**Background**

A builder of single-wafer spin cleaners needs a spot megasonic cleaning nozzle: a small head that sends high-frequency sound down one thin jet of liquid onto a spinning wafer. The head rides on the machine's swing beam and removes particles that plain rinsing leaves behind.

**Goals**

- A single jet, at most 5 mm across, leaving at 1 m/s or more with a flow of 1 to 1.5 L/min.
- Sound of at least 10 W/cm² in the jet.
- Jet 30 to 45 degrees below level. Free run to the wafer at most 30 mm, adjustable over at least 5 mm at set-up.
- The outlet and its seal can be changed from the front.
- Works cost under €900 at 300 heads a year.

**Constraints**

- The swing beam's underside is 120 mm above the wafer and takes two M5 screws 10 mm apart. Solid parts stay at least 2 mm above the wafer.
- The generator gives 30 W at 950 kHz into 50 ohm, through a BNC jack on the beam. It cuts the power if the flow stops.
- The supply is 1/4 inch tube (6.35 mm), with a relief valve at 2 bar. A second tube of the same size, for rinsing, runs beside the head.
- Liquids are deionised water and dilute ammonia-peroxide at 15 to 40 °C. No bare metal may touch the liquid or lie in the spray.
- The head is at most 40 mm across and 85 mm long, without bracket and tube fittings. Head and bracket weigh at most 250 g.
- The head withstands a 50 N knock at its middle, sideways or downward. Its lead withstands 50 N straight out of the head and 20 N sideways.
- The maker is a small plastics machining shop with at most €3,000 for special tooling.

**Design reasoning**

**What the jet and the wafer demand**

The sound must cross from a dry, live vibrator into clean liquid, then leave through a small outlet without meeting air. Three loads matter:

- Liquid at 2 bar on a 22 mm seal pushes the vibrator back with 0.2 × 380 mm² = 76 N.
- A knock puts 50 N on the head, which hangs well away from the beam.
- The lead can be pulled with 50 N, and its soldered joints must not feel it.

**Getting sound into a 4 mm jet**

1. **Outlet bore 4 mm.** The area is 12.6 mm², so 1 to 1.5 L/min leaves at 1.3 to 2.0 m/s. A 5 mm bore gives only 0.85 m/s at the low flow.

2. **Flat disc and plain cone.** A curved, focusing ceramic would waste less sound but is a special part at 300 a year. I take a flat 20 × 2.1 mm PZT disc. Its 3 cm² of live electrode carries 10 W/cm² at 30 W. I expect a quarter of the power to reach the jet: 7.5 W / 0.126 cm² = 60 W/cm², still to be tested.

3. **Cone of 15 degrees half angle.** Each bounce steepens the sound's angle to the axis by twice the half angle. At 30 degrees the second bounce already sends it back. At 10 degrees the cone grows from 23.3 to 35.4 mm and the head from 74.5 to 86.6 mm, over the limit.

4. **Tantalum plate between disc and liquid, 2.2 mm thick.** That is half a wavelength (about 4.1 km/s / 950 kHz / 2), so the plate passes the sound on. Silicon carbide covers the wet face.

**Keeping air off the vibrator**

5. **Feed at the highest point.** With the jet 38 degrees down, air collects at the top edge of the plate. An inlet opening straight into the middle of the cone would leave it there, and the disc would overheat. So the inlet is a blind port, and a 4 mm hole runs back from it to the top of the plate. The hole leans 10 degrees; parallel to the axis it would cut into the cone along its whole length. The cone's lower wall still falls at 23 degrees, so the chamber drains through the outlet.

**Clamping the plate without loading the ceramic**

6. **A threaded barrel, not a screwed flange.** M3 screws outside the 26.4 mm seal bore need 26.4 + 2 × (1.5 + 5.6) = 40.6 mm before any rim, over the 40 mm limit. An M26 × 1 barrel is 29 mm across.

7. **Load goes round the disc.** The barrel pushes a PEEK sleeve, whose four legs press four ears on the plate against the body. Legs and ears sit in keyways, so the turning barrel cannot twist the leads or seal. The barrel stops 0.3 mm short of the collar, so it always clamps the plate.

8. **Cable anchored in the sleeve.** A crimp on the braid bottoms in a well. At 50 N its floor carries 50 / 3.4 mm² = 15 MPa. Both leads are soldered to the back of the disc.

**Materials above a clean wafer**

9. **PCTFE for body, barrel and cap.** It resists the liquids and is stiffer than PTFE, so its threads keep their hold. Moulding would need tools far above €3,000, so these pieces are turned from rod.

10. **Quartz outlet under a PTFE retainer.** The retainer bottoms on the body, so tightening it loads the glass only through an O-ring. It unscrews from the front with a pin spanner.

11. **Standard seals.** All O-rings have 1.5 mm cord in a 1.2 mm gap, a 20% squeeze. The two wetted ones are FFKM, the three that keep out spray and damp FKM.

**Hanging the head 120 mm below the beam**

12. **Welded PVC bracket.** Arm and cradle milled from one block would take about 170 cm³ of stock for 25 cm³ of bracket. Two plates and a post, hot-gas welded, serve the cost aim. Thin steel would be stiffer but puts metal in the spray.

13. **Plates 6 mm thick.** A sideways knock gives 50 N × 73 mm / (23 × 6² / 6 = 138 mm³) = 26 MPa in the arm, about half of PVC's yield. Plates of 12 mm would add some 35 g and bring 210 g to 245 g, leaving almost nothing of the allowance.

14. **Slots and a bevelled toe.** Slots move the head 3 mm each way along the jet. The bracket's lower front edge is bevelled by 5 mm; left square, it would touch the wafer.

**Making, at 300 a year**

- Front body: turned PCTFE; keyways, flats, port and feed hole milled. The feed hole is reached through the chamber mouth.
- Barrel, rear cap: turned PCTFE, with 20 degree ramps where O-rings enter the barrel.
- Retainer: turned PTFE. Nipple: turned PEEK. Sleeve: turned PEEK, legs milled.
- Plate: laser cut from sheet, tumbled, lapped, coated.
- Outlet: flange flame-formed on a glass lathe, annealed, ground.
- Arm, cradle: milled PVC plate. Post: sawn and milled PVC bar.
- Bought: disc, O-rings, PFA tubes and fittings, cable, crimp, plug, PVDF clip, PEEK screws.

**Assembly**

1. Cement the arm into the post and weld it; weld in the cradle; clip on the rinse tube.
2. Bond the disc to the plate in a centring fixture.
3. Fit O-ring, outlet and retainer in the nose.
4. Seat the barrel and plate O-rings, then the vibrator.
5. Crimp the braid, solder both leads, slide the sleeve home and tighten its grip screw.
6. Bring barrel, cap, nipple, fitting and conduit up over the cable. Hold the collar by its recess while tightening the barrel. Crimp on the plug.
7. Fit the elbow, screw the head to the bracket, set the jet's run and connect the supply.
8. Test for leaks, insulation and sound with water flowing.

**Check against the brief**

| Target | Verdict |
|---|---|
| Jet at most 5 mm, 1 m/s or more | Met at the outlet: 4 mm, 1.3 to 2.0 m/s; unbroken flight to be tested |
| 10 W/cm² in the jet | To be tested; estimate 60 |
| 30 to 45 degrees | Met: 38, fixed by the welds |
| Run at most 30 mm, 5 mm adjustment | Met: 20.5 to 26.5 mm |
| 2 mm above the wafer | Met: 3.0 mm at the toe |
| Outlet changed from the front | Met |
| Beam, generator and tube connections | Met for the fits: two M5 at 10 mm, BNC, 1/4 inch tubes; the disc's match to 50 ohm is to be tested, and if it is off, a matching network must be added, which isn't in the model yet |
| 40 × 85 mm | Met: 36 × 74.5 mm, quartz included |
| 250 g | Met: 210 g |
| 2 bar, liquids, 15 to 40 °C | To be tested for leaks and coating life |
| No bare metal in liquid or spray | Met for head and bracket; the metal plug lies above the beam and relies on the jack being out of the spray |
| 50 N knock | To be tested; arm 26 MPa sideways, welds unproven |
| Lead 50 N out, 20 N sideways | To be tested: crimp grip, and friction in the slots |
| €900 | Not costed; turned parts, flat disc and welded plates serve it. Parts and hours, and the fixtures against the €3,000 for tooling, must be priced before release |

**Trade-offs I accept**

- Most of the sound never leaves the cone.
- Lowering the bracket for a shorter jet eats clearance: at a 20 mm run with the slots centred, the toe is only 0.9 mm off the wafer. That breaks the 2 mm limit, so the bracket may come down by 1 mm at most, and the slots must do the rest.
- Hydrofluoric acid would attack quartz and tantalum, and once its coating is damaged the plate must be replaced.
- A dry run overheats the disc, so the head relies on the generator's interlock.
- Disc and plate are replaced as one bonded unit.

design.py (build123d, millimetres) builds the pieces and their assembly, and ends with product, the parts list, where each made piece names the folder of its shop programs. Its other words: joins: how the copies of a body hold; after: joints that move first; flexible: thin and springy; cables: drawn only; order: each copy with the way it comes from, and how far; stands: false if it is held, hung or bolted down; mounted: what a wall, door or bench holds; along: threaded on before the wire is fixed; part_of: the larger machine; yearly: how many are made in a year; spec: the ratings, loads, sizes and flows of such a product; harnesses: wires and cables with their ends, holds and runs, cut to length.

FILE: design.py
"""Spot megasonic cleaning nozzle, 950 kHz, 30 W, on its welded bracket.

Head coordinates: z runs back along the jet from the nose's face, +x points to the inlet, +y to the arm.
"""
from math import cos, radians, sin, sqrt, tan

from build123d import *


TILT = 38  # the jet, below level
BREAK = 0.3  # broken edges

# Threads and seals
PITCH, LEAD = 1, 0.7  # ISO fine threads and their lead-in
RELIEF_W, RELIEF, UNDERCUT = 2, 0.7, 0.1  # thread reliefs: width, depth outside and inside
PIPE_D, PIPE_PITCH, PIPE_CORE, PIPE_TAPER = 9.728, 0.907, 8.6, 1 / 16  # ISO 7-1 R1/8 in Rp1/8, taped
PIPE_GAUGE, PIPE_IN, PIPE_ROOM = 4, 5, 7.5  # hand tight, made up, and the full thread of a port
CORD, GLAND = 1.5, 1.2  # O-rings are squeezed 20%
RAMP_L, RAMP_ANGLE = 1.2, 20  # leads an O-ring into its bore
RAMP = 2 * RAMP_L * tan(radians(RAMP_ANGLE))

# Front body
NOSE_D, NOSE_L = 27.5, 10
COLLAR_D, COLLAR_L, BODY_EDGE = 36, 18, 1
SEAT = 17.5  # from the axis to the two flats that lie on arm and cradle
RECESS_D, RECESS_DEPTH = 5, 2  # takes a pin spanner
SPIGOT_THREAD, SPIGOT_L, SPIGOT_LAND = 26, 9, 1.5
CROWN_D, CROWN_BORE, CROWN_L = 24.6, 22.5, 5  # centres plate and sleeve, and pilots the barrel
KEYWAY_W, KEY_PLAY = 10, 0.3  # four slots in the crown take the barrel's drag off leads and seal
BARREL_SEAL = 24  # the O-ring in the spigot's relief keeps spray from the disc; both its seats lie clear of the thread's roots
CHAMBER_D, THROAT_D, TAPER = 18.5, 6, 15  # sound cone and its half angle
PLATE_SEAL = 19  # bore of the plate's O-ring
PORT_X, SPOT_D, PORT_DEPTH, PORT_TAP = 17.3, 11, 10.3, 8.9  # the inlet's spot face, and depths under it
FEED_D, FEED_TILT, FEED_L = 4, 10, 14  # opens at the chamber's highest point and flushes the air off the plate
TRIM, TRIM_L = 1, 11  # a second plunge takes off the feather edge between feed and cone
MOUNT, MOUNT_L, MOUNT_HEAD_D, MOUNT_HEAD_H = 4, 14, 8, 3.1  # ISO 7045 M4 x 14
MOUNT_WASHER_D, MOUNT_WASHER_BORE, MOUNT_WASHER_T = 9, 4.3, 0.8  # ISO 7089 M4
MOUNT_CLEAR, MOUNT_TRAVEL = 4.5, 6  # slots along the jet set the gap to the wafer
MOUNT_CORE, MOUNT_TAP, MOUNT_DEPTH = 3.3, 8.7, 9.9
COLLAR_Z = NOSE_L + COLLAR_L
PORT_Z = NOSE_L + COLLAR_L / 2
PLATE_Z = COLLAR_Z + SPIGOT_L
CROWN_Z = PLATE_Z + CROWN_L
SPIGOT_THREAD_Z = COLLAR_Z + SPIGOT_LAND + RELIEF_W
THROAT_Z = PLATE_Z - GLAND - (CHAMBER_D - THROAT_D) / 2 / tan(radians(TAPER))
FEED_AT = Pos((CHAMBER_D - FEED_D - BREAK) / 2, 0, PLATE_Z - GLAND) * Rot(0, -FEED_TILT, 0)

# Outlet
NOZZLE_D, NOZZLE_BORE, NOZZLE_OUT = 7, 4, 9.5  # 1.3 to 2 m/s at 1 to 1.5 L/min
BOSS_D, BOSS_L, BOSS_EDGE = 10.5, 4.5, 0.8
RETAINER_THREAD, RETAINER_L, RETAINER_BORE = 22, 8, 7.2  # it bottoms on the body, not on the quartz
PIN_D, PIN_DEPTH, PIN_CIRCLE = 2, 3, 16  # for the retainer's pin spanner
FLANGE_D, FLANGE_T, POCKET_D = 11, 2, 11.6
STUB_D, STUB_L = 8, 1  # carries the nozzle's O-ring
POCKET_Z = RETAINER_L + FLANGE_T + GLAND
FLARE_L = (THROAT_D - NOZZLE_BORE) / 2 / tan(radians(TAPER))  # the cone runs on into the quartz

# Vibrator and what clamps it
PLATE_T = 2.2  # half a wavelength of tantalum
DISC_D, DISC_T = 20, 2.1  # 3 cm2 of live electrode, 10 W/cm2 at 30 W
TAB_R, PIGTAIL = 9, 13  # the bonded electrode wraps round to a tab, so both leads are soldered to the back
SLEEVE_L, SLEEVE_BORE, SLEEVE_END, LEG_L = 10.3, 21.5, 2, 3.3  # its four legs press the plate's ears
NECK_D, NECK_L, WELL_D, WELL_DEPTH = 14, 7, 3.9, 7
CABLE_D, CABLE_HOLE = 2.5, 2.7  # RG316
CRIMP_AF, CRIMP_L = 3.25, 6  # crimped on the braid; the well's floor takes the cable's pull
GRIP, GRIP_L, GRIP_AT = 3, 5, 2.5  # ISO 4026 M3 x 5 on a flat of the crimp, against twist and push
PLATE_D, KEY_W = CROWN_BORE - KEY_PLAY, KEYWAY_W - KEY_PLAY
SLEEVE_Z = PLATE_Z + PLATE_T
SHOULDER_Z = SLEEVE_Z + SLEEVE_L
CRIMP_Z = SHOULDER_Z - SLEEVE_END + WELL_DEPTH - CRIMP_L
GRIP_Z = SHOULDER_Z + GRIP_AT

# Barrel and cap
BARREL_D, BARREL_L = 29, 32
CAP_T, CAP_EDGE = 5, 0.5
BARREL_BORE, CAP_GLAND_L = 25, 3.7
BARREL_GAP = 0.3  # to the collar, so that the barrel always clamps the plate on its seat
CAP_THREAD, CAP_IN, CAP_SHANK = 20, 10, 3.5
CAP_SEAL, CAP_LAND_D = 22, 24.2  # the O-ring clears the thread, and the land pushes it past the ramp
CAP_ROOM_D = 15
NIPPLE_L = 15
NIPPLE_BORE, PIPE_BORE = 3.5, 5
CABLE_GLAND_W, CABLE_GLAND_AT = 2, 4.5  # an O-ring in the nipple seals on the cable's jacket
MOUTH_D, MOUTH_L = BARREL_SEAL + 2 * GLAND, SPIGOT_LAND + RELIEF_W
CAP_GLAND_D, CABLE_GLAND_D = CAP_SEAL + 2 * GLAND, CABLE_D + 2 * GLAND
BARREL_THREAD_END = SPIGOT_L + PITCH
NIPPLE_TIP = PIPE_D - PIPE_GAUGE * PIPE_TAPER
CAP_Z = COLLAR_Z + BARREL_L
NIPPLE_Z = CAP_Z + CAP_T - PIPE_IN
FITTING_Z = NIPPLE_Z + NIPPLE_L - PIPE_IN

# Compression fittings for 1/4 inch tube
TUBE_D, TUBE_BORE = 6.35, 4.35
NUT_THREAD, NUT_PITCH, BARE_TURNS = 12, 1.5, 3
SOCKET_L, GRIPPER_L = 7, 2
FERRULE_D, FERRULE_TIP, FERRULE_CONE, FERRULE_OUT = 9, 7, 3, 1
FITTING_L, FITTING_NECK_L = 25.5, 2.5
FITTING_AF, FITTING_HEX_L, FITTING_TURN = 16, 8, 15
FITTING_RIM_D, FITTING_RIM_AT, FITTING_RIM_L = 16.5, 11.2, 1.5
NUT_D, NUT_L, NUT_ON, NUT_EDGE = 17, 17.5, 11.5, 0.5
RIB_D, RIB_L, RIB_W, RIBS = 18, 9.5, 0.9, 30
ELBOW_X, ELBOW_W, ELBOW_LEG = 32.5, 15, 22.5
ELBOW_BACK, ELBOW_EDGE, ELBOW_RIM, ELBOW_RIM_D = 5, 3, 9, 13.5
ELBOW_NUT_D, ELBOW_NUT_L, ELBOW_NUT_ON, ELBOW_NUT_EDGE = 15, 14.5, 8.5, 1.5
LUG_D, LUG_L, LUG_W, LUGS = 17, 4, 3, 6

# Tubes, plug and clip
BEND_R, TUBE_TAIL, SUPPLY_BEND, RINSE_BEND = 45, 10, 45, 25  # the tubes run on to the host's valves
RINSE_X, RINSE_Z, RINSE_STRAIGHT = 17, -1, 75
CONDUIT_STRAIGHT = 40
CONDUIT_BEND, CONDUIT_TAIL = 150, 140  # out of the bowl and over the swing beam, falling to its mouth
BARE_CABLE = 45  # lets conduit, cap, barrel and sleeve slide back for service
PLUG_D, PLUG_L, PLUG_MOUTH_D, PLUG_MOUTH_L, PLUG_PIN_D = 14, 14, 9.8, 8, 1.35  # BNC, IEC 61169-8
PLUG_TAIL_D, PLUG_TAIL_L = 5, 12
CLIP_BORE, CLIP_T, CLIP_W, CLIP_SPAN, CLIP_HOLE = 6.2, 0.8, 8, 8, 3.4  # squeezes the rinse tube
CLIP_SCREW, CLIP_SCREW_L, PAN_D, PAN_H = 3, 12, 5.6, 2.4  # ISO 7045 M3 x 12, from the arm's free face
CLIP_NUT_AF, CLIP_NUT_H = 5.5, 2.4  # ISO 4032 M3
WASHER_D, WASHER_BORE, WASHER_T = 7, 3.2, 0.5  # ISO 7089 M3

# Bracket: in arm and cradle, x runs back along the jet from the mounting screw
SHEET = 6  # at about 34 MPa the arm bears a knock on the head of 65 N sideways or 280 N downward
SEAT_FRONT, SEAT_REAR, SEAT_TOP = -22, 18, 17
TOE = 5  # the lower front edge is bevelled to clear the wafer
CRADLE_EDGE, CRADLE_REAR_CUT = -10, 5
REBATE, WELD_GROOVE = 2, 4  # the cradle is let into the arm and welded from both sides
NEST_W, NEST_L, NEST_R = 8.2, 22, 3.5  # the clip is sunk in the arm, so that it can't turn
KNEE_AT, KNEE_R = -4.5, 10
ARM_W, ARM_L, ARM_ANGLE = 23, 52.5, 72
POST_W, POST_TURN, BEAD_D, BEAD_END = 20, 45, 4, 1.5
POST_H = 48
TENON, MORTISE_W, MORTISE_R, MORTISE_OVER = 6, 6.2, 2, 1.5  # the arm is cemented into the post, then welded
POST_SCREW, POST_PITCH = 5, 10  # two M5 hold it under the host's swing beam
POST_CORE, POST_TAP, POST_DEPTH = 4.2, 12, 15
SEAT_BOTTOM = -SEAT - SHEET
ARM_WAY = Vector(-cos(radians(ARM_ANGLE)), sin(radians(ARM_ANGLE)))
PLUMB = Vector(sin(radians(TILT)), cos(radians(TILT)))
KNEE = Vector(KNEE_AT, SEAT_TOP)
ARM_FOOT = KNEE + ARM_WAY * ARM_L
SEAM_L = ARM_W / cos(radians(ARM_ANGLE - TILT))
ARM_TOP = ARM_FOOT + PLUMB * SEAM_L
POST_FLAT = POST_W / sqrt(2) - SHEET  # the corner behind the arm is cut square to it
MORTISE_H = SEAM_L + MORTISE_OVER
MOUNT_SLOT = SlotCenterToCenter(MOUNT_TRAVEL, MOUNT_CLEAR)
CLIP_NEST = Pos(0, RINSE_X + CLIP_SPAN / 2 + CLIP_T) * RectangleRounded(NEST_W, NEST_L, NEST_R)

NOSE_HEIGHT = -SEAT_BOTTOM * PLUMB.Y - (PORT_Z + SEAT_FRONT + TOE) * PLUMB.X
HEAD = Pos(0, 0, NOSE_HEIGHT) * Rot(0, TILT - 90, 0)
ON_BASE = (Align.CENTER, Align.CENTER, Align.MIN)


def rod(d, z0, z1, mode=Mode.ADD):
    with Locations((0, 0, z0)):
        Cylinder(d / 2, z1 - z0, align=ON_BASE, mode=mode)


def bore(d, z0, z1):
    rod(d, z0, z1, Mode.SUBTRACT)


def cone(d0, d1, z0, z1, mode=Mode.ADD):
    with Locations((0, 0, z0)):
        Cone(d0 / 2, d1 / 2, z1 - z0, align=ON_BASE, mode=mode)


def ramp(d, z, inward):
    """The lead-in at the mouth of a seal's bore."""
    with Locations(Plane((0, 0, z), z_dir=(0, 0, inward))):
        cone(d + RAMP, d, 0, RAMP_L, Mode.SUBTRACT)


def cross(width):
    """Two crossed bars that span the crown."""
    for angle in (0, 90):
        Rectangle(BARREL_D, width, rotation=angle)


def rims(piece, *places):
    """The round edges at each (diameter, z)."""
    return [e for e in piece.edges().filter_by(GeomType.CIRCLE) for d, z in places
            if abs(e.radius - d / 2) + (e.arc_center - Vector(0, 0, z)).length < 0.001]


def on_collar(angle, r):
    """A place on the collar's middle, facing out, so many degrees from the inlet."""
    return Rot(0, 0, angle) * Pos(r, 0, PORT_Z) * Rot(0, 90, 0)


def make_front_body():
    with BuildPart() as body:
        rod(NOSE_D, 0, NOSE_L)
        rod(COLLAR_D, NOSE_L, COLLAR_Z)
        chamfer(rims(body, (NOSE_D, 0), (COLLAR_D, NOSE_L), (COLLAR_D, COLLAR_Z)), BODY_EDGE)
        rod(SPIGOT_THREAD, COLLAR_Z, COLLAR_Z + SPIGOT_LAND)  # spigot for the barrel
        rod(BARREL_SEAL, COLLAR_Z, SPIGOT_THREAD_Z)
        rod(SPIGOT_THREAD, SPIGOT_THREAD_Z, PLATE_Z)
        chamfer(rims(body, (SPIGOT_THREAD, PLATE_Z)), LEAD)
        rod(CROWN_D, PLATE_Z, CROWN_Z)  # crown and its keyways
        chamfer(rims(body, (CROWN_D, CROWN_Z)), BREAK)
        bore(CROWN_BORE, PLATE_Z, CROWN_Z)
        with BuildSketch(Plane.XY.offset(PLATE_Z)):
            cross(KEYWAY_W)
        extrude(amount=CROWN_L, mode=Mode.SUBTRACT)
        bore(PLATE_SEAL + 2 * CORD, PLATE_Z - GLAND, PLATE_Z)  # gland, chamber and throat
        cone(THROAT_D, CHAMBER_D, THROAT_Z, PLATE_Z - GLAND, Mode.SUBTRACT)
        bore(THROAT_D, POCKET_Z, THROAT_Z)
        bore(POCKET_D, RETAINER_L, POCKET_Z)  # nozzle seat
        bore(RETAINER_THREAD, 0, RETAINER_L)
        bore(RETAINER_THREAD + 2 * UNDERCUT, RETAINER_L - RELIEF_W, RETAINER_L)
        with Locations(on_collar(0, PORT_X)):  # Rp1/8 inlet
            bore(SPOT_D, 0, BODY_EDGE)
            CounterBoreHole(PIPE_CORE / 2, PIPE_D / 2, PORT_TAP, PORT_DEPTH)
        with Locations(FEED_AT):
            bore(FEED_D, -FEED_L, GLAND)
            with Locations((-TRIM, 0)):
                bore(FEED_D, -TRIM_L, GLAND)
        for flat in (on_collar(90, SEAT), on_collar(180, SEAT)):
            split(bisect_by=Plane(flat), keep=Keep.BOTTOM)
            with Locations(flat):
                CounterBoreHole(MOUNT_CORE / 2, MOUNT / 2, MOUNT_TAP, MOUNT_DEPTH)
        with Locations(on_collar(270, COLLAR_D / 2)):
            Hole(RECESS_D / 2, RECESS_DEPTH)
    return body.part


def make_barrel():
    with BuildPart() as barrel:
        rod(BARREL_D, BARREL_GAP, BARREL_L)
        bore(CAP_THREAD, 0, BARREL_L)
        bore(BARREL_BORE, 0, SHOULDER_Z - COLLAR_Z)  # its shoulder presses the sleeve
        bore(SPIGOT_THREAD, 0, BARREL_THREAD_END)
        bore(MOUTH_D, 0, MOUTH_L)
        ramp(MOUTH_D, BARREL_GAP, 1)
        bore(CAP_GLAND_D, BARREL_L - CAP_GLAND_L, BARREL_L)
        ramp(CAP_GLAND_D, BARREL_L, -1)
        chamfer(rims(barrel, (BARREL_D, BARREL_GAP), (BARREL_D, BARREL_L)), BREAK)
    return barrel.part


def make_rear_cap():
    with BuildPart() as cap:
        rod(BARREL_D, 0, CAP_T)
        rod(CAP_LAND_D, -RAMP_L, 0)
        rod(CAP_SEAL, -CAP_SHANK, 0)  # O-ring seat
        rod(CAP_THREAD - 2 * RELIEF, -CAP_SHANK - RELIEF_W, -CAP_SHANK)
        rod(CAP_THREAD, -CAP_IN, -CAP_SHANK - RELIEF_W)
        bore(CAP_ROOM_D, -CAP_IN, CAP_T - PIPE_ROOM)
        bore(PIPE_D, -CAP_IN, CAP_T)  # Rp1/8 cable port
        chamfer(rims(cap, (CAP_THREAD, -CAP_IN)), LEAD)
        chamfer(rims(cap, (BARREL_D, 0), (CAP_SEAL, -CAP_SHANK)), BREAK)
        chamfer(rims(cap, (BARREL_D, CAP_T)), CAP_EDGE)
    return cap.part


def make_nipple():
    middle = NIPPLE_TIP + NIPPLE_L / 2 * PIPE_TAPER
    with BuildPart() as nipple:
        cone(NIPPLE_TIP, middle, 0, NIPPLE_L / 2)
        cone(middle, NIPPLE_TIP, NIPPLE_L / 2, NIPPLE_L)
        bore(NIPPLE_BORE, 0, NIPPLE_L)
        bore(CABLE_GLAND_D, NIPPLE_L - CABLE_GLAND_AT, NIPPLE_L - CABLE_GLAND_AT + CABLE_GLAND_W)
        chamfer(rims(nipple, (NIPPLE_TIP, 0), (NIPPLE_TIP, NIPPLE_L)), LEAD)
    return nipple.part


def make_retainer():
    with BuildPart() as retainer:
        rod(RETAINER_THREAD, 0, RETAINER_L)
        rod(BOSS_D, -BOSS_L, 0)
        bore(RETAINER_BORE, -BOSS_L, RETAINER_L)
        chamfer(rims(retainer, (RETAINER_THREAD, 0), (RETAINER_THREAD, RETAINER_L)), LEAD)
        fillet(rims(retainer, (BOSS_D, -BOSS_L)), BOSS_EDGE)
        chamfer(rims(retainer, (RETAINER_BORE, RETAINER_L)), BREAK)
        with PolarLocations(PIN_CIRCLE / 2, 2):
            bore(PIN_D, 0, PIN_DEPTH)
    return retainer.part


def make_nozzle():
    tip, mouth = -RETAINER_L - NOZZLE_OUT, FLANGE_T + STUB_L
    with BuildPart() as nozzle:
        rod(NOZZLE_D, tip, 0)
        rod(FLANGE_D, 0, FLANGE_T)
        rod(STUB_D, FLANGE_T, mouth)
        bore(NOZZLE_BORE, tip, mouth)
        cone(NOZZLE_BORE, THROAT_D, mouth - FLARE_L, mouth, Mode.SUBTRACT)
    return nozzle.part


def make_vibration_plate():
    with BuildPart() as plate:
        with BuildSketch():
            cross(KEY_W)  # ears, in the crown's keyways
            Circle(CROWN_D / 2, mode=Mode.INTERSECT)
            Circle(PLATE_D / 2)
        extrude(amount=PLATE_T)
    return plate.part


def make_piezo_disc():
    with BuildPart() as disc:
        rod(DISC_D, 0, DISC_T)
    return disc.part


def make_pressure_sleeve():
    roof = SLEEVE_L - SLEEVE_END
    with BuildPart() as sleeve:
        with BuildSketch():
            cross(KEY_W)  # legs, in the crown's keyways
            Circle(CROWN_D / 2, mode=Mode.INTERSECT)
        extrude(amount=LEG_L)
        rod(CROWN_D, LEG_L, SLEEVE_L)
        rod(NECK_D, SLEEVE_L, SLEEVE_L + NECK_L)
        bore(SLEEVE_BORE, 0, roof)
        bore(WELL_D, roof, roof + WELL_DEPTH)
        bore(CABLE_HOLE, 0, SLEEVE_L + NECK_L)
        chamfer(rims(sleeve, (CROWN_D, SLEEVE_L), (NECK_D, SLEEVE_L + NECK_L)), BREAK)
        with Locations(Pos(0, 0, SLEEVE_L + GRIP_AT) * Rot(0, 90, 0)):
            bore(GRIP, 0, NECK_D)
    return sleeve.part


def make_hexagon(across, length, hole):
    with BuildPart() as hexagon:
        with BuildSketch():
            RegularPolygon(across / 2, 6, major_radius=False)
            Circle(hole / 2, mode=Mode.SUBTRACT)
        extrude(amount=length)
    return hexagon.part


def make_cradle(groove=WELD_GROOVE):
    with BuildPart() as cradle:
        with BuildSketch() as outline:
            with Locations((SEAT_FRONT, CRADLE_EDGE)):
                Rectangle(SEAT_REAR - SEAT_FRONT, SEAT + REBATE - CRADLE_EDGE, align=Align.MIN)
            chamfer(outline.vertices().sort_by_distance((SEAT_REAR, CRADLE_EDGE))[0], CRADLE_REAR_CUT)
        extrude(amount=SHEET)
        chamfer(cradle.edges().group_by(Axis.Z)[-1].sort_by(Axis.X)[0], TOE)
        if groove:
            split(bisect_by=Plane((0, SEAT + REBATE - groove, SHEET), z_dir=(0, 1, 1)), keep=Keep.BOTTOM)
        extrude(MOUNT_SLOT, SHEET, mode=Mode.SUBTRACT)
    return cradle.part


def make_arm():
    heel = ARM_TOP + ARM_WAY * ((SEAT_REAR - ARM_TOP.X) / ARM_WAY.X)
    tenon = PLUMB.rotate(Axis.Z, 90) * TENON
    with BuildPart() as arm:
        with BuildSketch() as outline:
            Polygon((SEAT_FRONT, SEAT_BOTTOM), (SEAT_REAR, SEAT_BOTTOM), heel, ARM_TOP, ARM_TOP + tenon, ARM_FOOT + tenon,
                    ARM_FOOT, KNEE, (SEAT_FRONT, SEAT_TOP), align=None)
            fillet(outline.vertices().sort_by_distance(KNEE)[0], KNEE_R)
            chamfer(outline.vertices().sort_by_distance((SEAT_FRONT, SEAT_BOTTOM))[0], TOE)
        extrude(amount=SHEET)
        with Locations((SEAT_FRONT, SEAT_BOTTOM)):
            Box(SEAT_REAR - SEAT_FRONT, SHEET, REBATE, align=Align.MIN, mode=Mode.SUBTRACT)
        extrude(MOUNT_SLOT, SHEET, mode=Mode.SUBTRACT)
        extrude(CLIP_NEST, CLIP_T, mode=Mode.SUBTRACT)
        with Locations((0, RINSE_X + CLIP_SPAN, SHEET)):
            Hole(CLIP_HOLE / 2)
    return arm.part


def make_post():
    flat = Plane.YZ.rotated((0, 0, -POST_TURN)).offset(-POST_FLAT)
    with BuildPart() as post:
        Box(POST_W, POST_W, POST_H, align=ON_BASE)
        split(bisect_by=flat)
        with BuildSketch(flat):  # mortise, open below
            with Locations((-SHEET / 2, 0)):
                RectangleRounded(MORTISE_W, 2 * MORTISE_H, MORTISE_R)
        extrude(amount=TENON, mode=Mode.SUBTRACT)
        with Locations((0, 0, POST_H)), GridLocations(POST_PITCH, 0, 2, 1):
            CounterBoreHole(POST_CORE / 2, POST_SCREW / 2, POST_TAP, POST_DEPTH)
    return post.part


def make_weld_bead():
    """Up one face of the arm, over its top and down the other: 11 MPa at 65 N sideways on the head."""
    joined = [SEAM_AT.inverse() * piece for piece in (ARM_AT * make_arm(), POST_AT * make_post())]
    with BuildPart() as weld:
        with BuildSketch():
            SlotCenterPoint((0, SHEET / 2), (0, 0), BEAD_D)
        extrude(amount=MORTISE_H + BEAD_END)
        fillet(weld.edges().group_by(Axis.Z)[-1], BEAD_END)
        add(joined, mode=Mode.SUBTRACT)
    return weld.part


def make_groove_weld():
    uncut, bevelled = make_cradle(0), make_cradle()
    with BuildPart() as weld:
        add(uncut)
        add(bevelled, mode=Mode.SUBTRACT)
    return weld.part


def make_fillet_weld():
    with BuildPart() as weld:
        with BuildSketch(Plane.YZ.offset(SEAT_FRONT)):
            with Locations((SEAT, 0)):
                Circle(BEAD_D / 2)
                Rectangle(BEAD_D, BEAD_D, align=Align.MAX, mode=Mode.INTERSECT)
        extrude(amount=SEAT_REAR - SEAT_FRONT)
    return weld.part


def make_o_ring(inside):
    with BuildPart() as ring:
        Torus((inside + CORD) / 2, CORD / 2)
    return ring.part


def tube_socket(mouth):
    bore(TUBE_BORE, 0, mouth)
    bore(TUBE_D, mouth - SOCKET_L, mouth)
    cone(FERRULE_TIP, FERRULE_D, mouth - FERRULE_CONE, mouth, Mode.SUBTRACT)


def make_elbow():
    stem = ELBOW_X - PORT_X + PIPE_IN
    with BuildPart() as elbow:
        Box(ELBOW_W, ELBOW_W, ELBOW_W)
        chamfer(elbow.edges().filter_by(Axis.Y).group_by(Axis.Z)[-1].sort_by(Axis.X)[-1], ELBOW_BACK)
        sides = elbow.faces().filter_by(Axis.Y).edges()
        chamfer([e for e in sides if e.center().X > 1 - ELBOW_W / 2], ELBOW_EDGE)
        fillet(elbow.edges(), BODY_EDGE)
        rod(ELBOW_RIM_D, -ELBOW_RIM, 0)
        rod(PIPE_D, -stem, 0)  # R1/8, drawn without its taper
        with Locations(Rot(0, -90, 0)):
            rod(ELBOW_RIM_D, 0, ELBOW_RIM)
            rod(NUT_THREAD, 0, ELBOW_LEG)
            with Locations(*[(0, 0, ELBOW_RIM + (k + 0.5) * NUT_PITCH) for k in range(BARE_TURNS)]):
                Torus(NUT_THREAD / 2, NUT_PITCH / 3, mode=Mode.SUBTRACT)
            tube_socket(ELBOW_LEG)
        bore(PIPE_BORE, -stem, PIPE_BORE / 2)
    return elbow.part


def make_fitting():
    with BuildPart() as fitting:
        rod(NUT_THREAD, 0, FITTING_L)
        with BuildSketch(Plane.XY.offset(FITTING_NECK_L)):
            RegularPolygon(FITTING_AF / 2, 6, major_radius=False)
        extrude(amount=FITTING_HEX_L)
        rod(FITTING_AF - BREAK, FITTING_NECK_L, FITTING_RIM_AT)
        rod(FITTING_RIM_D, FITTING_RIM_AT, FITTING_RIM_AT + FITTING_RIM_L)
        cone(PIPE_D, PIPE_D - PIPE_ROOM * PIPE_TAPER, 0, PIPE_ROOM, Mode.SUBTRACT)  # Rc1/8
        tube_socket(FITTING_L)
    return fitting.part


def make_nut(d, length, on, edge, rib_d, rib_l, rib_w, ribs):
    """Its origin lies at the fitting's mouth."""
    with BuildPart() as nut:
        rod(d, -on, length - on)
        fillet(rims(nut, (d, length - on)), edge)
        with BuildSketch(Plane.XY.offset(-on)):
            with PolarLocations(d / 2, ribs):
                RectangleRounded(rib_d - d, rib_w, rib_w / 4)
        extrude(amount=rib_l)
        bore(NUT_THREAD, -on, FERRULE_OUT + GRIPPER_L)
        bore(TUBE_D + BREAK, 0, length - on)
    return nut.part


def make_ferrule():
    with BuildPart() as ferrule:
        cone(FERRULE_TIP, FERRULE_D, -FERRULE_CONE, 0)
        rod(FERRULE_D, 0, FERRULE_OUT)
        bore(TUBE_D, -FERRULE_CONE, FERRULE_OUT)
    return ferrule.part


def make_gripper():
    with BuildPart() as gripper:
        rod(FERRULE_D, 0, GRIPPER_L)
        bore(TUBE_D, 0, GRIPPER_L)
    return gripper.part


def make_tube(straight, bend, tail=TUBE_TAIL):
    with BuildPart() as tube:
        with BuildLine(Plane.XZ) as path:
            Line((0, 0), (0, straight))
            arc = CenterArc((BEND_R, straight), BEND_R, 180, -bend)
            PolarLine(arc @ 1, tail, 90 - bend)
        with BuildSketch():
            Circle(TUBE_D / 2)
            Circle(TUBE_BORE / 2, mode=Mode.SUBTRACT)
        sweep(path=path.line)
    return tube.part


def make_plug():
    mouth = PLUG_TAIL_L + PLUG_L
    with BuildPart() as plug:
        rod(PLUG_TAIL_D, 0, PLUG_TAIL_L)
        rod(PLUG_D, PLUG_TAIL_L, mouth)
        chamfer(rims(plug, (PLUG_D, PLUG_TAIL_L), (PLUG_D, mouth)), LEAD)
        bore(PLUG_MOUTH_D, mouth - PLUG_MOUTH_L, mouth)
        rod(PLUG_PIN_D, mouth - PLUG_MOUTH_L, mouth - PLUG_MOUTH_L / 4)
    return plug.part


def make_tube_clip():
    r = TUBE_D / 2 + CLIP_T
    with BuildPart() as clip:
        with BuildSketch():
            Circle(r)
            with Locations((0, r)):
                Rectangle(CLIP_SPAN + CLIP_W / 2, 2 * CLIP_T, align=(Align.MIN, Align.MAX))  # two legs, screwed shut
            Circle(CLIP_BORE / 2, mode=Mode.SUBTRACT)
        extrude(amount=CLIP_W / 2, both=True)
        with Locations(Pos(CLIP_SPAN, r) * Rot(90, 0, 0)):
            Hole(CLIP_HOLE / 2)
    return clip.part


def make_pan_screw(d, length, head_d, head_h):
    with BuildPart() as screw:
        rod(d, -length, 0)
        rod(head_d, 0, head_h)
        fillet(rims(screw, (head_d, head_h)), head_h / 2)
        with BuildSketch(Plane.XY.offset(head_h)):
            for angle in (0, 90):
                Rectangle(d, d / 4, rotation=angle)
        extrude(amount=-head_h / 2, mode=Mode.SUBTRACT)
    return screw.part


def make_washer(d, hole, thickness):
    with BuildPart() as washer:
        rod(d, 0, thickness)
        bore(hole, 0, thickness)
    return washer.part


def make_grip_screw():
    with BuildPart() as screw:
        rod(GRIP, -GRIP_L, 0)
        chamfer(rims(screw, (GRIP, -GRIP_L)), BREAK)
        with BuildSketch():
            RegularPolygon(GRIP / 4, 6, major_radius=False)
        extrude(amount=-GRIP / 2, mode=Mode.SUBTRACT)
    return screw.part


def on_conduit(angle, beyond=0):
    """A place on the conduit's bend, or so far along the tangent there."""
    return CABLE_PORT * Pos(BEND_R, 0, CONDUIT_STRAIGHT - SOCKET_L) * Rot(0, angle, 0) * Pos(-BEND_R, 0, beyond)


ARM_AT = HEAD * Plane((0, SEAT, PORT_Z), x_dir=(0, 0, 1), z_dir=(0, 1, 0)).location
CRADLE_AT = HEAD * Plane((-SEAT, 0, PORT_Z), x_dir=(0, 0, 1), z_dir=(-1, 0, 0)).location
SEAM_AT = Pos((ARM_AT * Pos(ARM_FOOT)).position)
POST_AT = SEAM_AT * Pos(POST_FLAT, SHEET) * Rot(0, 0, POST_TURN)
CLIP_AT = ARM_AT * Pos(0, RINSE_X + CLIP_SPAN)
RINSE_Y = SEAT - TUBE_D / 2
INLET = HEAD * Pos(ELBOW_X, 0, PORT_Z + ELBOW_LEG)
CABLE_PORT = HEAD * Pos(0, 0, FITTING_Z + FITTING_L)
PLUG_AT = on_conduit(CONDUIT_BEND, CONDUIT_TAIL + BARE_CABLE)
CONDUIT_L = CONDUIT_STRAIGHT + BEND_R * radians(CONDUIT_BEND) + CONDUIT_TAIL
LEAD_L = round(FITTING_Z + FITTING_L - SOCKET_L - GRIP_Z + CONDUIT_L + BARE_CABLE)

if __name__ == "__main__":
    ferrule, gripper = make_ferrule(), make_gripper()
    mount_washer = make_washer(MOUNT_WASHER_D, MOUNT_WASHER_BORE, MOUNT_WASHER_T)
    mount_screw = make_pan_screw(MOUNT, MOUNT_L, MOUNT_HEAD_D, MOUNT_HEAD_H)
    fitting_nut = make_nut(NUT_D, NUT_L, NUT_ON, NUT_EDGE, RIB_D, RIB_L, RIB_W, RIBS)
    elbow_nut = make_nut(ELBOW_NUT_D, ELBOW_NUT_L, ELBOW_NUT_ON, ELBOW_NUT_EDGE, LUG_D, LUG_L, LUG_W, LUGS)
    supply_tube = make_tube(SOCKET_L + ELBOW_NUT_L - ELBOW_NUT_ON, SUPPLY_BEND)
    assembly = Compound(children=[
        HEAD * make_front_body(),  # Front body-1
        HEAD * Pos(0, 0, COLLAR_Z) * make_barrel(),  # Barrel-1
        HEAD * Pos(0, 0, SPIGOT_THREAD_Z - RELIEF_W / 2) * make_o_ring(BARREL_SEAL),  # Barrel O-ring-1
        HEAD * Pos(0, 0, CAP_Z) * make_rear_cap(),  # Rear cap-1
        HEAD * Pos(0, 0, CAP_Z - (RAMP_L + CAP_SHANK) / 2) * make_o_ring(CAP_SEAL),  # Cap O-ring-1
        HEAD * make_retainer(),  # Retainer-1
        HEAD * Pos(0, 0, RETAINER_L) * make_nozzle(),  # Nozzle-1
        HEAD * Pos(0, 0, POCKET_Z - GLAND / 2) * make_o_ring(STUB_D),  # Nozzle O-ring-1
        HEAD * Pos(0, 0, PLATE_Z - GLAND / 2) * make_o_ring(PLATE_SEAL),  # Plate O-ring-1
        HEAD * Pos(0, 0, PLATE_Z) * make_vibration_plate(),  # Vibration plate-1
        HEAD * Pos(0, 0, SLEEVE_Z) * make_piezo_disc(),  # Piezo disc-1
        HEAD * Pos(0, 0, SLEEVE_Z) * make_pressure_sleeve(),  # Pressure sleeve-1
        HEAD * Pos(0, 0, CRIMP_Z) * Rot(0, 0, 90) * make_hexagon(CRIMP_AF, CRIMP_L, CABLE_D),  # Braid crimp-1
        HEAD * Pos(CRIMP_AF / 2 + GRIP_L, 0, GRIP_Z) * Rot(0, 90, 0) * make_grip_screw(),  # Grip screw-1
        HEAD * Pos(0, 0, NIPPLE_Z) * make_nipple(),  # Nipple-1
        HEAD * Pos(0, 0, NIPPLE_Z + NIPPLE_L - CABLE_GLAND_AT + CABLE_GLAND_W / 2) * make_o_ring(CABLE_D),  # Cable O-ring-1
        HEAD * Pos(0, 0, FITTING_Z) * Rot(0, 0, FITTING_TURN) * make_fitting(),  # Fitting-1
        CABLE_PORT * ferrule,  # Fitting ferrule-1
        CABLE_PORT * Pos(0, 0, FERRULE_OUT) * gripper,  # Fitting gripper-1
        CABLE_PORT * fitting_nut,  # Fitting nut-1
        CABLE_PORT * Pos(0, 0, -SOCKET_L) * make_tube(CONDUIT_STRAIGHT, CONDUIT_BEND, CONDUIT_TAIL),  # Conduit-1
        PLUG_AT * make_plug(),  # Plug-1
        HEAD * Pos(ELBOW_X, 0, PORT_Z) * Rot(0, 90, 0) * make_elbow(),  # Elbow-1
        INLET * ferrule,  # Elbow ferrule-1
        INLET * Pos(0, 0, FERRULE_OUT) * gripper,  # Elbow gripper-1
        INLET * elbow_nut,  # Elbow nut-1
        INLET * Pos(0, 0, -SOCKET_L) * supply_tube,  # Supply tube-1
        HEAD * Pos(RINSE_X, RINSE_Y, RINSE_Z) * make_tube(RINSE_STRAIGHT, RINSE_BEND),  # Rinse tube-1
        HEAD * Pos(RINSE_X, RINSE_Y, PORT_Z) * make_tube_clip(),  # Tube clip-1
        CLIP_AT * Pos(0, 0, -CLIP_T - CLIP_NUT_H) * make_hexagon(CLIP_NUT_AF, CLIP_NUT_H, CLIP_SCREW),  # Clip nut-1
        CLIP_AT * Pos(0, 0, SHEET) * make_washer(WASHER_D, WASHER_BORE, WASHER_T),  # Clip washer-1
        CLIP_AT * Pos(0, 0, SHEET + WASHER_T) * make_pan_screw(CLIP_SCREW, CLIP_SCREW_L, PAN_D, PAN_H),  # Clip screw-1
        ARM_AT * make_arm(),  # Arm-1
        CRADLE_AT * make_cradle(),  # Cradle-1
        POST_AT * make_post(),  # Post-1
        SEAM_AT * make_weld_bead(),  # Weld bead-1
        CRADLE_AT * make_groove_weld(),  # Groove weld-1
        CRADLE_AT * make_fillet_weld(),  # Fillet weld-1
        *[plate * Pos(0, 0, SHEET) * mount_washer for plate in (ARM_AT, CRADLE_AT)],  # Mount washer
        *[plate * Pos(0, 0, SHEET + MOUNT_WASHER_T) * mount_screw for plate in (ARM_AT, CRADLE_AT)],  # Mount screw
    ])


def at(x, y, z):
    """A point of the head, in the product's frame."""
    return list((HEAD * Pos(x, y, z)).position)


def way(x, y, z):
    return list(Vector(x, y, z).rotate(Axis.Y, TILT - 90).normalized())


def put(side, travel, *copies):
    return [{"put": [copy], "from": side, "travel": travel} for copy in copies]


def thread(male, d, pitch, z0, z1):
    return {"male": male, "d": d, "pitch": pitch, "from": [0, 0, z0], "to": [0, 0, z1]}


BACK, FRONT, TOP, BELOW = way(0, 0, 1), way(0, 0, -1), way(1, 0, 0), way(-1, 0, 0)
PCTFE = {"material": "PCTFE", "finish": "#cfd2d2 plastic"}  # milky and translucent
PTFE = {"material": "PTFE", "finish": "white plastic"}
PVC = {"material": "PVC", "finish": "#939b90 plastic"}
PEEK = {"material": "PEEK", "finish": "#cdbf9f plastic"}
PFA = {"material": "PFA", "finish": "#c3d3e6 plastic"}  # translucent
ELBOW = {"bought": "PFA compression male elbow, 1/4 in tube x R1/8, 5 bar", **PFA}
FITTING = {"bought": "PFA compression female connector, 1/4 in tube x Rc1/8, 5 bar", **PFA}
FILLER = {"bought": "PVC welding rod 3 mm", **PVC}  # the seams are drawn as pieces
TUBE = {"material": "PFA", "finish": "clear", "flexible": True}

product = {
    "name": "Spot megasonic cleaning nozzle",
    "yearly": 300,
    "part_of": "single-wafer spin cleaner",
    "stands": False,
    "mounted": ["Post-1", "Plug-1"],  # both ride on the host's swing beam, whose BNC jack leads on to the generator
    "pieces": {
        "Front body": {"folder": "front_body", **PCTFE, "threads": [
            thread(True, SPIGOT_THREAD, PITCH, SPIGOT_THREAD_Z, PLATE_Z),
            thread(False, RETAINER_THREAD, PITCH, 0, RETAINER_L - RELIEF_W)]},
        "Barrel": {"folder": "barrel", **PCTFE, "threads": [
            thread(False, SPIGOT_THREAD, PITCH, MOUTH_L, BARREL_THREAD_END),
            thread(False, CAP_THREAD, PITCH, SHOULDER_Z - COLLAR_Z, BARREL_L - CAP_GLAND_L)]},
        "Rear cap": {"folder": "rear_cap", **PCTFE, "threads": [
            thread(True, CAP_THREAD, PITCH, -CAP_IN, -CAP_SHANK - RELIEF_W),
            thread(False, PIPE_D, PIPE_PITCH, CAP_T - PIPE_ROOM, CAP_T)]},
        "Retainer": {"folder": "retainer", **PTFE, "threads": [thread(True, RETAINER_THREAD, PITCH, 0, RETAINER_L)]},
        "Nipple": {"folder": "nipple", "material": "PEEK", "finish": "white plastic", "threads": [  # the white is PTFE tape
            {**thread(True, PIPE_D, PIPE_PITCH, NIPPLE_L / 2, end), "taper": "1:16"} for end in (0, NIPPLE_L)]},
        "Nozzle": {"folder": "nozzle", "material": "quartz glass", "finish": "clear"},
        "Vibration plate": {"folder": "vibration_plate", "material": "tantalum", "finish": "stainless steel"},  # lapped, wet face coated
        "Pressure sleeve": {"folder": "pressure_sleeve", **PEEK},
        "Arm": {"folder": "arm", **PVC},
        "Cradle": {"folder": "cradle", **PVC},
        "Post": {"folder": "post", **PVC},
        "Weld bead": FILLER, "Groove weld": FILLER, "Fillet weld": FILLER,
        "Piezo disc": {"bought": "PZT piezo disc 20 x 2.1, 950 kHz, 30 W, silver electrodes, wrap-around",
                       "material": "ceramic PZT", "finish": "silver", "grams": 5},
        "Cap O-ring": {"bought": "ORING 22x1.5", "material": "rubber FKM"},
        "Barrel O-ring": {"bought": "ORING 24x1.5", "material": "rubber FKM", "finish": "white rubber"},
        "Cable O-ring": {"bought": "ORING 2.5x1.5", "material": "rubber FKM"},
        "Plate O-ring": {"bought": "ORING 19x1.5", "material": "rubber FFKM"},
        "Nozzle O-ring": {"bought": "ORING 8x1.5", "material": "rubber FFKM"},
        "Elbow": {**ELBOW, "threads": [
            {**thread(True, PIPE_D, PIPE_PITCH, -ELBOW_RIM, COLLAR_D / 2 - PIPE_IN - ELBOW_X), "taper": "1:16"},
            {"male": True, "d": NUT_THREAD, "pitch": NUT_PITCH, "from": [-ELBOW_RIM, 0, 0], "to": [-ELBOW_LEG, 0, 0]}]},
        "Elbow nut": {**ELBOW, "threads": [thread(False, NUT_THREAD, NUT_PITCH, -ELBOW_NUT_ON, FERRULE_OUT)]},
        "Elbow ferrule": ELBOW, "Elbow gripper": ELBOW,
        "Fitting": {**FITTING, "threads": [
            {**thread(False, PIPE_D, PIPE_PITCH, 0, PIPE_ROOM), "taper": "1:16"},
            thread(True, NUT_THREAD, NUT_PITCH, FITTING_RIM_AT + FITTING_RIM_L, FITTING_L)]},
        "Fitting nut": {**FITTING, "threads": [thread(False, NUT_THREAD, NUT_PITCH, -NUT_ON, FERRULE_OUT)]},
        "Fitting ferrule": FITTING, "Fitting gripper": FITTING,
        "Supply tube": {"bought": "PFA tube 6.35 x 4.35, supply line", **TUBE},
        "Rinse tube": {"bought": "PFA tube 6.35 x 4.35, rinse line", **TUBE},
        "Conduit": {"bought": "PFA tube 6.35 x 4.35, cable conduit", **TUBE},
        "Plug": {"bought": "BNC crimp plug 50 ohm for RG316", "material": "brass", "finish": "nickel", "grams": 10},
        "Braid crimp": {"bought": "shield crimp ferrule for RG316, inner and outer sleeve, hexagon 3.25", "material": "brass", "finish": "tin"},
        "Tube clip": {"bought": "PVDF P-clip 1/4 in, 8 wide, M3", "material": "PVDF", "finish": "white plastic", "flexible": True},
        "Clip screw": {"bought": "ISO7045 M3x12", **PEEK},
        "Clip nut": {"bought": "ISO4032 M3", **PEEK},
        "Clip washer": {"bought": "ISO7089 M3", **PEEK},
        "Mount screw": {"bought": "ISO7045 M4x14", **PEEK},
        "Mount washer": {"bought": "ISO7089 M4", **PEEK},
        "Grip screw": {"bought": "ISO4026 M3x5", **PEEK},
    },
    "joins": [
        ["Arm-1", "Post-1", "weld"], ["Cradle-1", "Arm-1", "weld"],  # hot gas
        ["Weld bead-1", "Post-1", "weld"], ["Weld bead-1", "Arm-1", "weld"],
        *[[seam, plate, "weld"] for seam in ("Groove weld-1", "Fillet weld-1") for plate in ("Arm-1", "Cradle-1")],
        ["Piezo disc-1", "Vibration plate-1", "glue"],  # epoxy, cured under load in a centring fixture
        # Each nut wedges its ferrule into the cone and closes ferrule and gripper on the tube, until it is undone
        ["Supply tube-1", "Elbow ferrule-1", "crimp"], ["Supply tube-1", "Elbow gripper-1", "crimp"],
        ["Conduit-1", "Fitting ferrule-1", "crimp"], ["Conduit-1", "Fitting gripper-1", "crimp"],
        ["Elbow ferrule-1", "Elbow-1", "press"], ["Fitting ferrule-1", "Fitting-1", "press"],
        ["Rinse tube-1", "Tube clip-1", "clamp"],
    ],
    "order": [
        {"put": ["Post-1"]},
        *put([-1, 0, 0], 30, "Arm-1"),
        {"put": ["Weld bead-1"], "path": [[-10, 0, 0], [0, 0, 60]]},
        *put([0, -1, 0], 30, "Cradle-1"),
        *put(BELOW, 20, "Groove weld-1"),
        *put(way(1, -1, 0), 20, "Fillet weld-1"),
        {"group": "rinse", "steps": [{"put": ["Rinse tube-1"]}, *put(FRONT, 40, "Tube clip-1")]},
        *put([0, -1, 0], 30, "@rinse", "Clip nut-1"),
        *put([0, 1, 0], 20, "Clip washer-1", "Clip screw-1"),
        {"group": "head", "steps": [
            {"put": ["Front body-1"]},
            *put(FRONT, 30, "Nozzle O-ring-1", "Nozzle-1", "Retainer-1"),
            {"group": "vibrator", "steps": [{"put": ["Vibration plate-1"]}, *put(BACK, 10, "Piezo disc-1")]},
            {"group": "anchor", "steps": [{"put": ["Pressure sleeve-1"]}, *put(FRONT, 20, "Braid crimp-1")]},
            *put(BACK, 20, "Barrel O-ring-1", "Plate O-ring-1", "@vibrator", "@anchor"),
            *put(TOP, 20, "Grip screw-1"),
            {"group": "cap", "steps": [{"put": ["Rear cap-1"]}, *put(FRONT, 20, "Cap O-ring-1")]},
            {"group": "gland", "steps": [{"put": ["Nipple-1"]}, *put(BACK, 20, "Cable O-ring-1")]},
            *put(BACK, 40, "Barrel-1", "@cap", "@gland"),
            # The nuts stay slack until their tubes are in
            {"put": ["Fitting-1", "Fitting ferrule-1", "Fitting gripper-1", "Fitting nut-1"], "from": BACK, "travel": 20},
            *put(BACK, 20, "Conduit-1", "Plug-1"),
            {"put": ["Elbow-1", "Elbow ferrule-1", "Elbow gripper-1", "Elbow nut-1"], "from": TOP, "travel": 20}]},
        *put(way(1, -3, 0), 60, "@head"),
        *put([0, 1, 0], 20, "Mount washer-1", "Mount screw-1"),
        *put(BELOW, 20, "Mount washer-2", "Mount screw-2"),
        *put(BACK, 20, "Supply tube-1"),
    ],
    "harnesses": [{
        "name": "RF lead", "after": "@vibrator",  # soldered while the sleeve is slid back on the cable
        "ends": {
            "plug": {"on": "Plug-1", "drawn": "Plug-1", "by": "BNC", "at": list(PLUG_AT.position),
                     "out": list(-PLUG_AT.z_axis.direction), "fitted_in_place": True, "after": "Plug-1"},
            "strip": {"by": "strip", "at": at(0, 0, SHOULDER_Z - SLEEVE_END), "along": FRONT},
            "disc": {"on": "Piezo disc-1", "by": "solder", "at": at(-TAB_R, 0, SLEEVE_Z + DISC_T), "out": way(2, 0, 1)},
            "tab": {"on": "Piezo disc-1", "by": "solder", "at": at(TAB_R, 0, SLEEVE_Z + DISC_T), "out": way(-2, 0, 1)}},
        "holds": {"grip": {"by": "Braid crimp-1", "at": at(0, 0, GRIP_Z), "along": FRONT, "after": "@anchor"}},
        "runs": [{"via": ["plug", LEAD_L, *[list(on_conduit(a).position) for a in range(CONDUIT_BEND, -1, -15)], "grip"], "in": "Conduit-1"},
                 ["grip", GRIP_AT + SLEEVE_END, "strip"], ["strip", PIGTAIL, "disc"], ["strip", PIGTAIL, "tab"]],
        "cables": [{"kind": "RG316 coax", "d": CABLE_D, "from": "plug", "to": "strip",
                    "cores": [["RF", "1", "1", "white", 0.8], ["GND", "2", "2", "black", 0.8]]}],  # GND is the braid
        "wires": [["RF", "strip.1", "disc.1", "AWG26 white PTFE", 0.8], ["GND", "strip.2", "tab.1", "AWG26 black PTFE", 0.8]],
    }],
    "spec": {  # volts are RF, rms at 50 ohm; power limit, fuse and dry-run interlock are the generator's
        "watts": 30, "grams": 210, "volts": 39, "bar": 2, "range_c": [15, 40], "meets": ["DI water", "dilute SC-1"],
        "wetted": ["Supply tube-1", "Elbow-1", "Elbow ferrule-1", "Front body-1", "Plate O-ring-1", "Vibration plate-1",
                   "Nozzle O-ring-1", "Nozzle-1", "Rinse tube-1"],
        "flows": [{"of": "water", "bar": 2, "in": at(ELBOW_X, 0, PORT_Z + ELBOW_LEG), "out": at(0, 0, 1 - NOZZLE_OUT), "bore": 3.5}],
        "loads": [{"in": "Front body-1", "bar": 2}],
        "mates": [["Front body-1", "Rp1/8", at(PORT_X, 0, PORT_Z), TOP],
                  ["Rear cap-1", "Rp1/8", at(0, 0, CAP_Z + CAP_T), BACK], ["Post-1", "M5"], ["Plug-1", "BNC"]],
    },
}
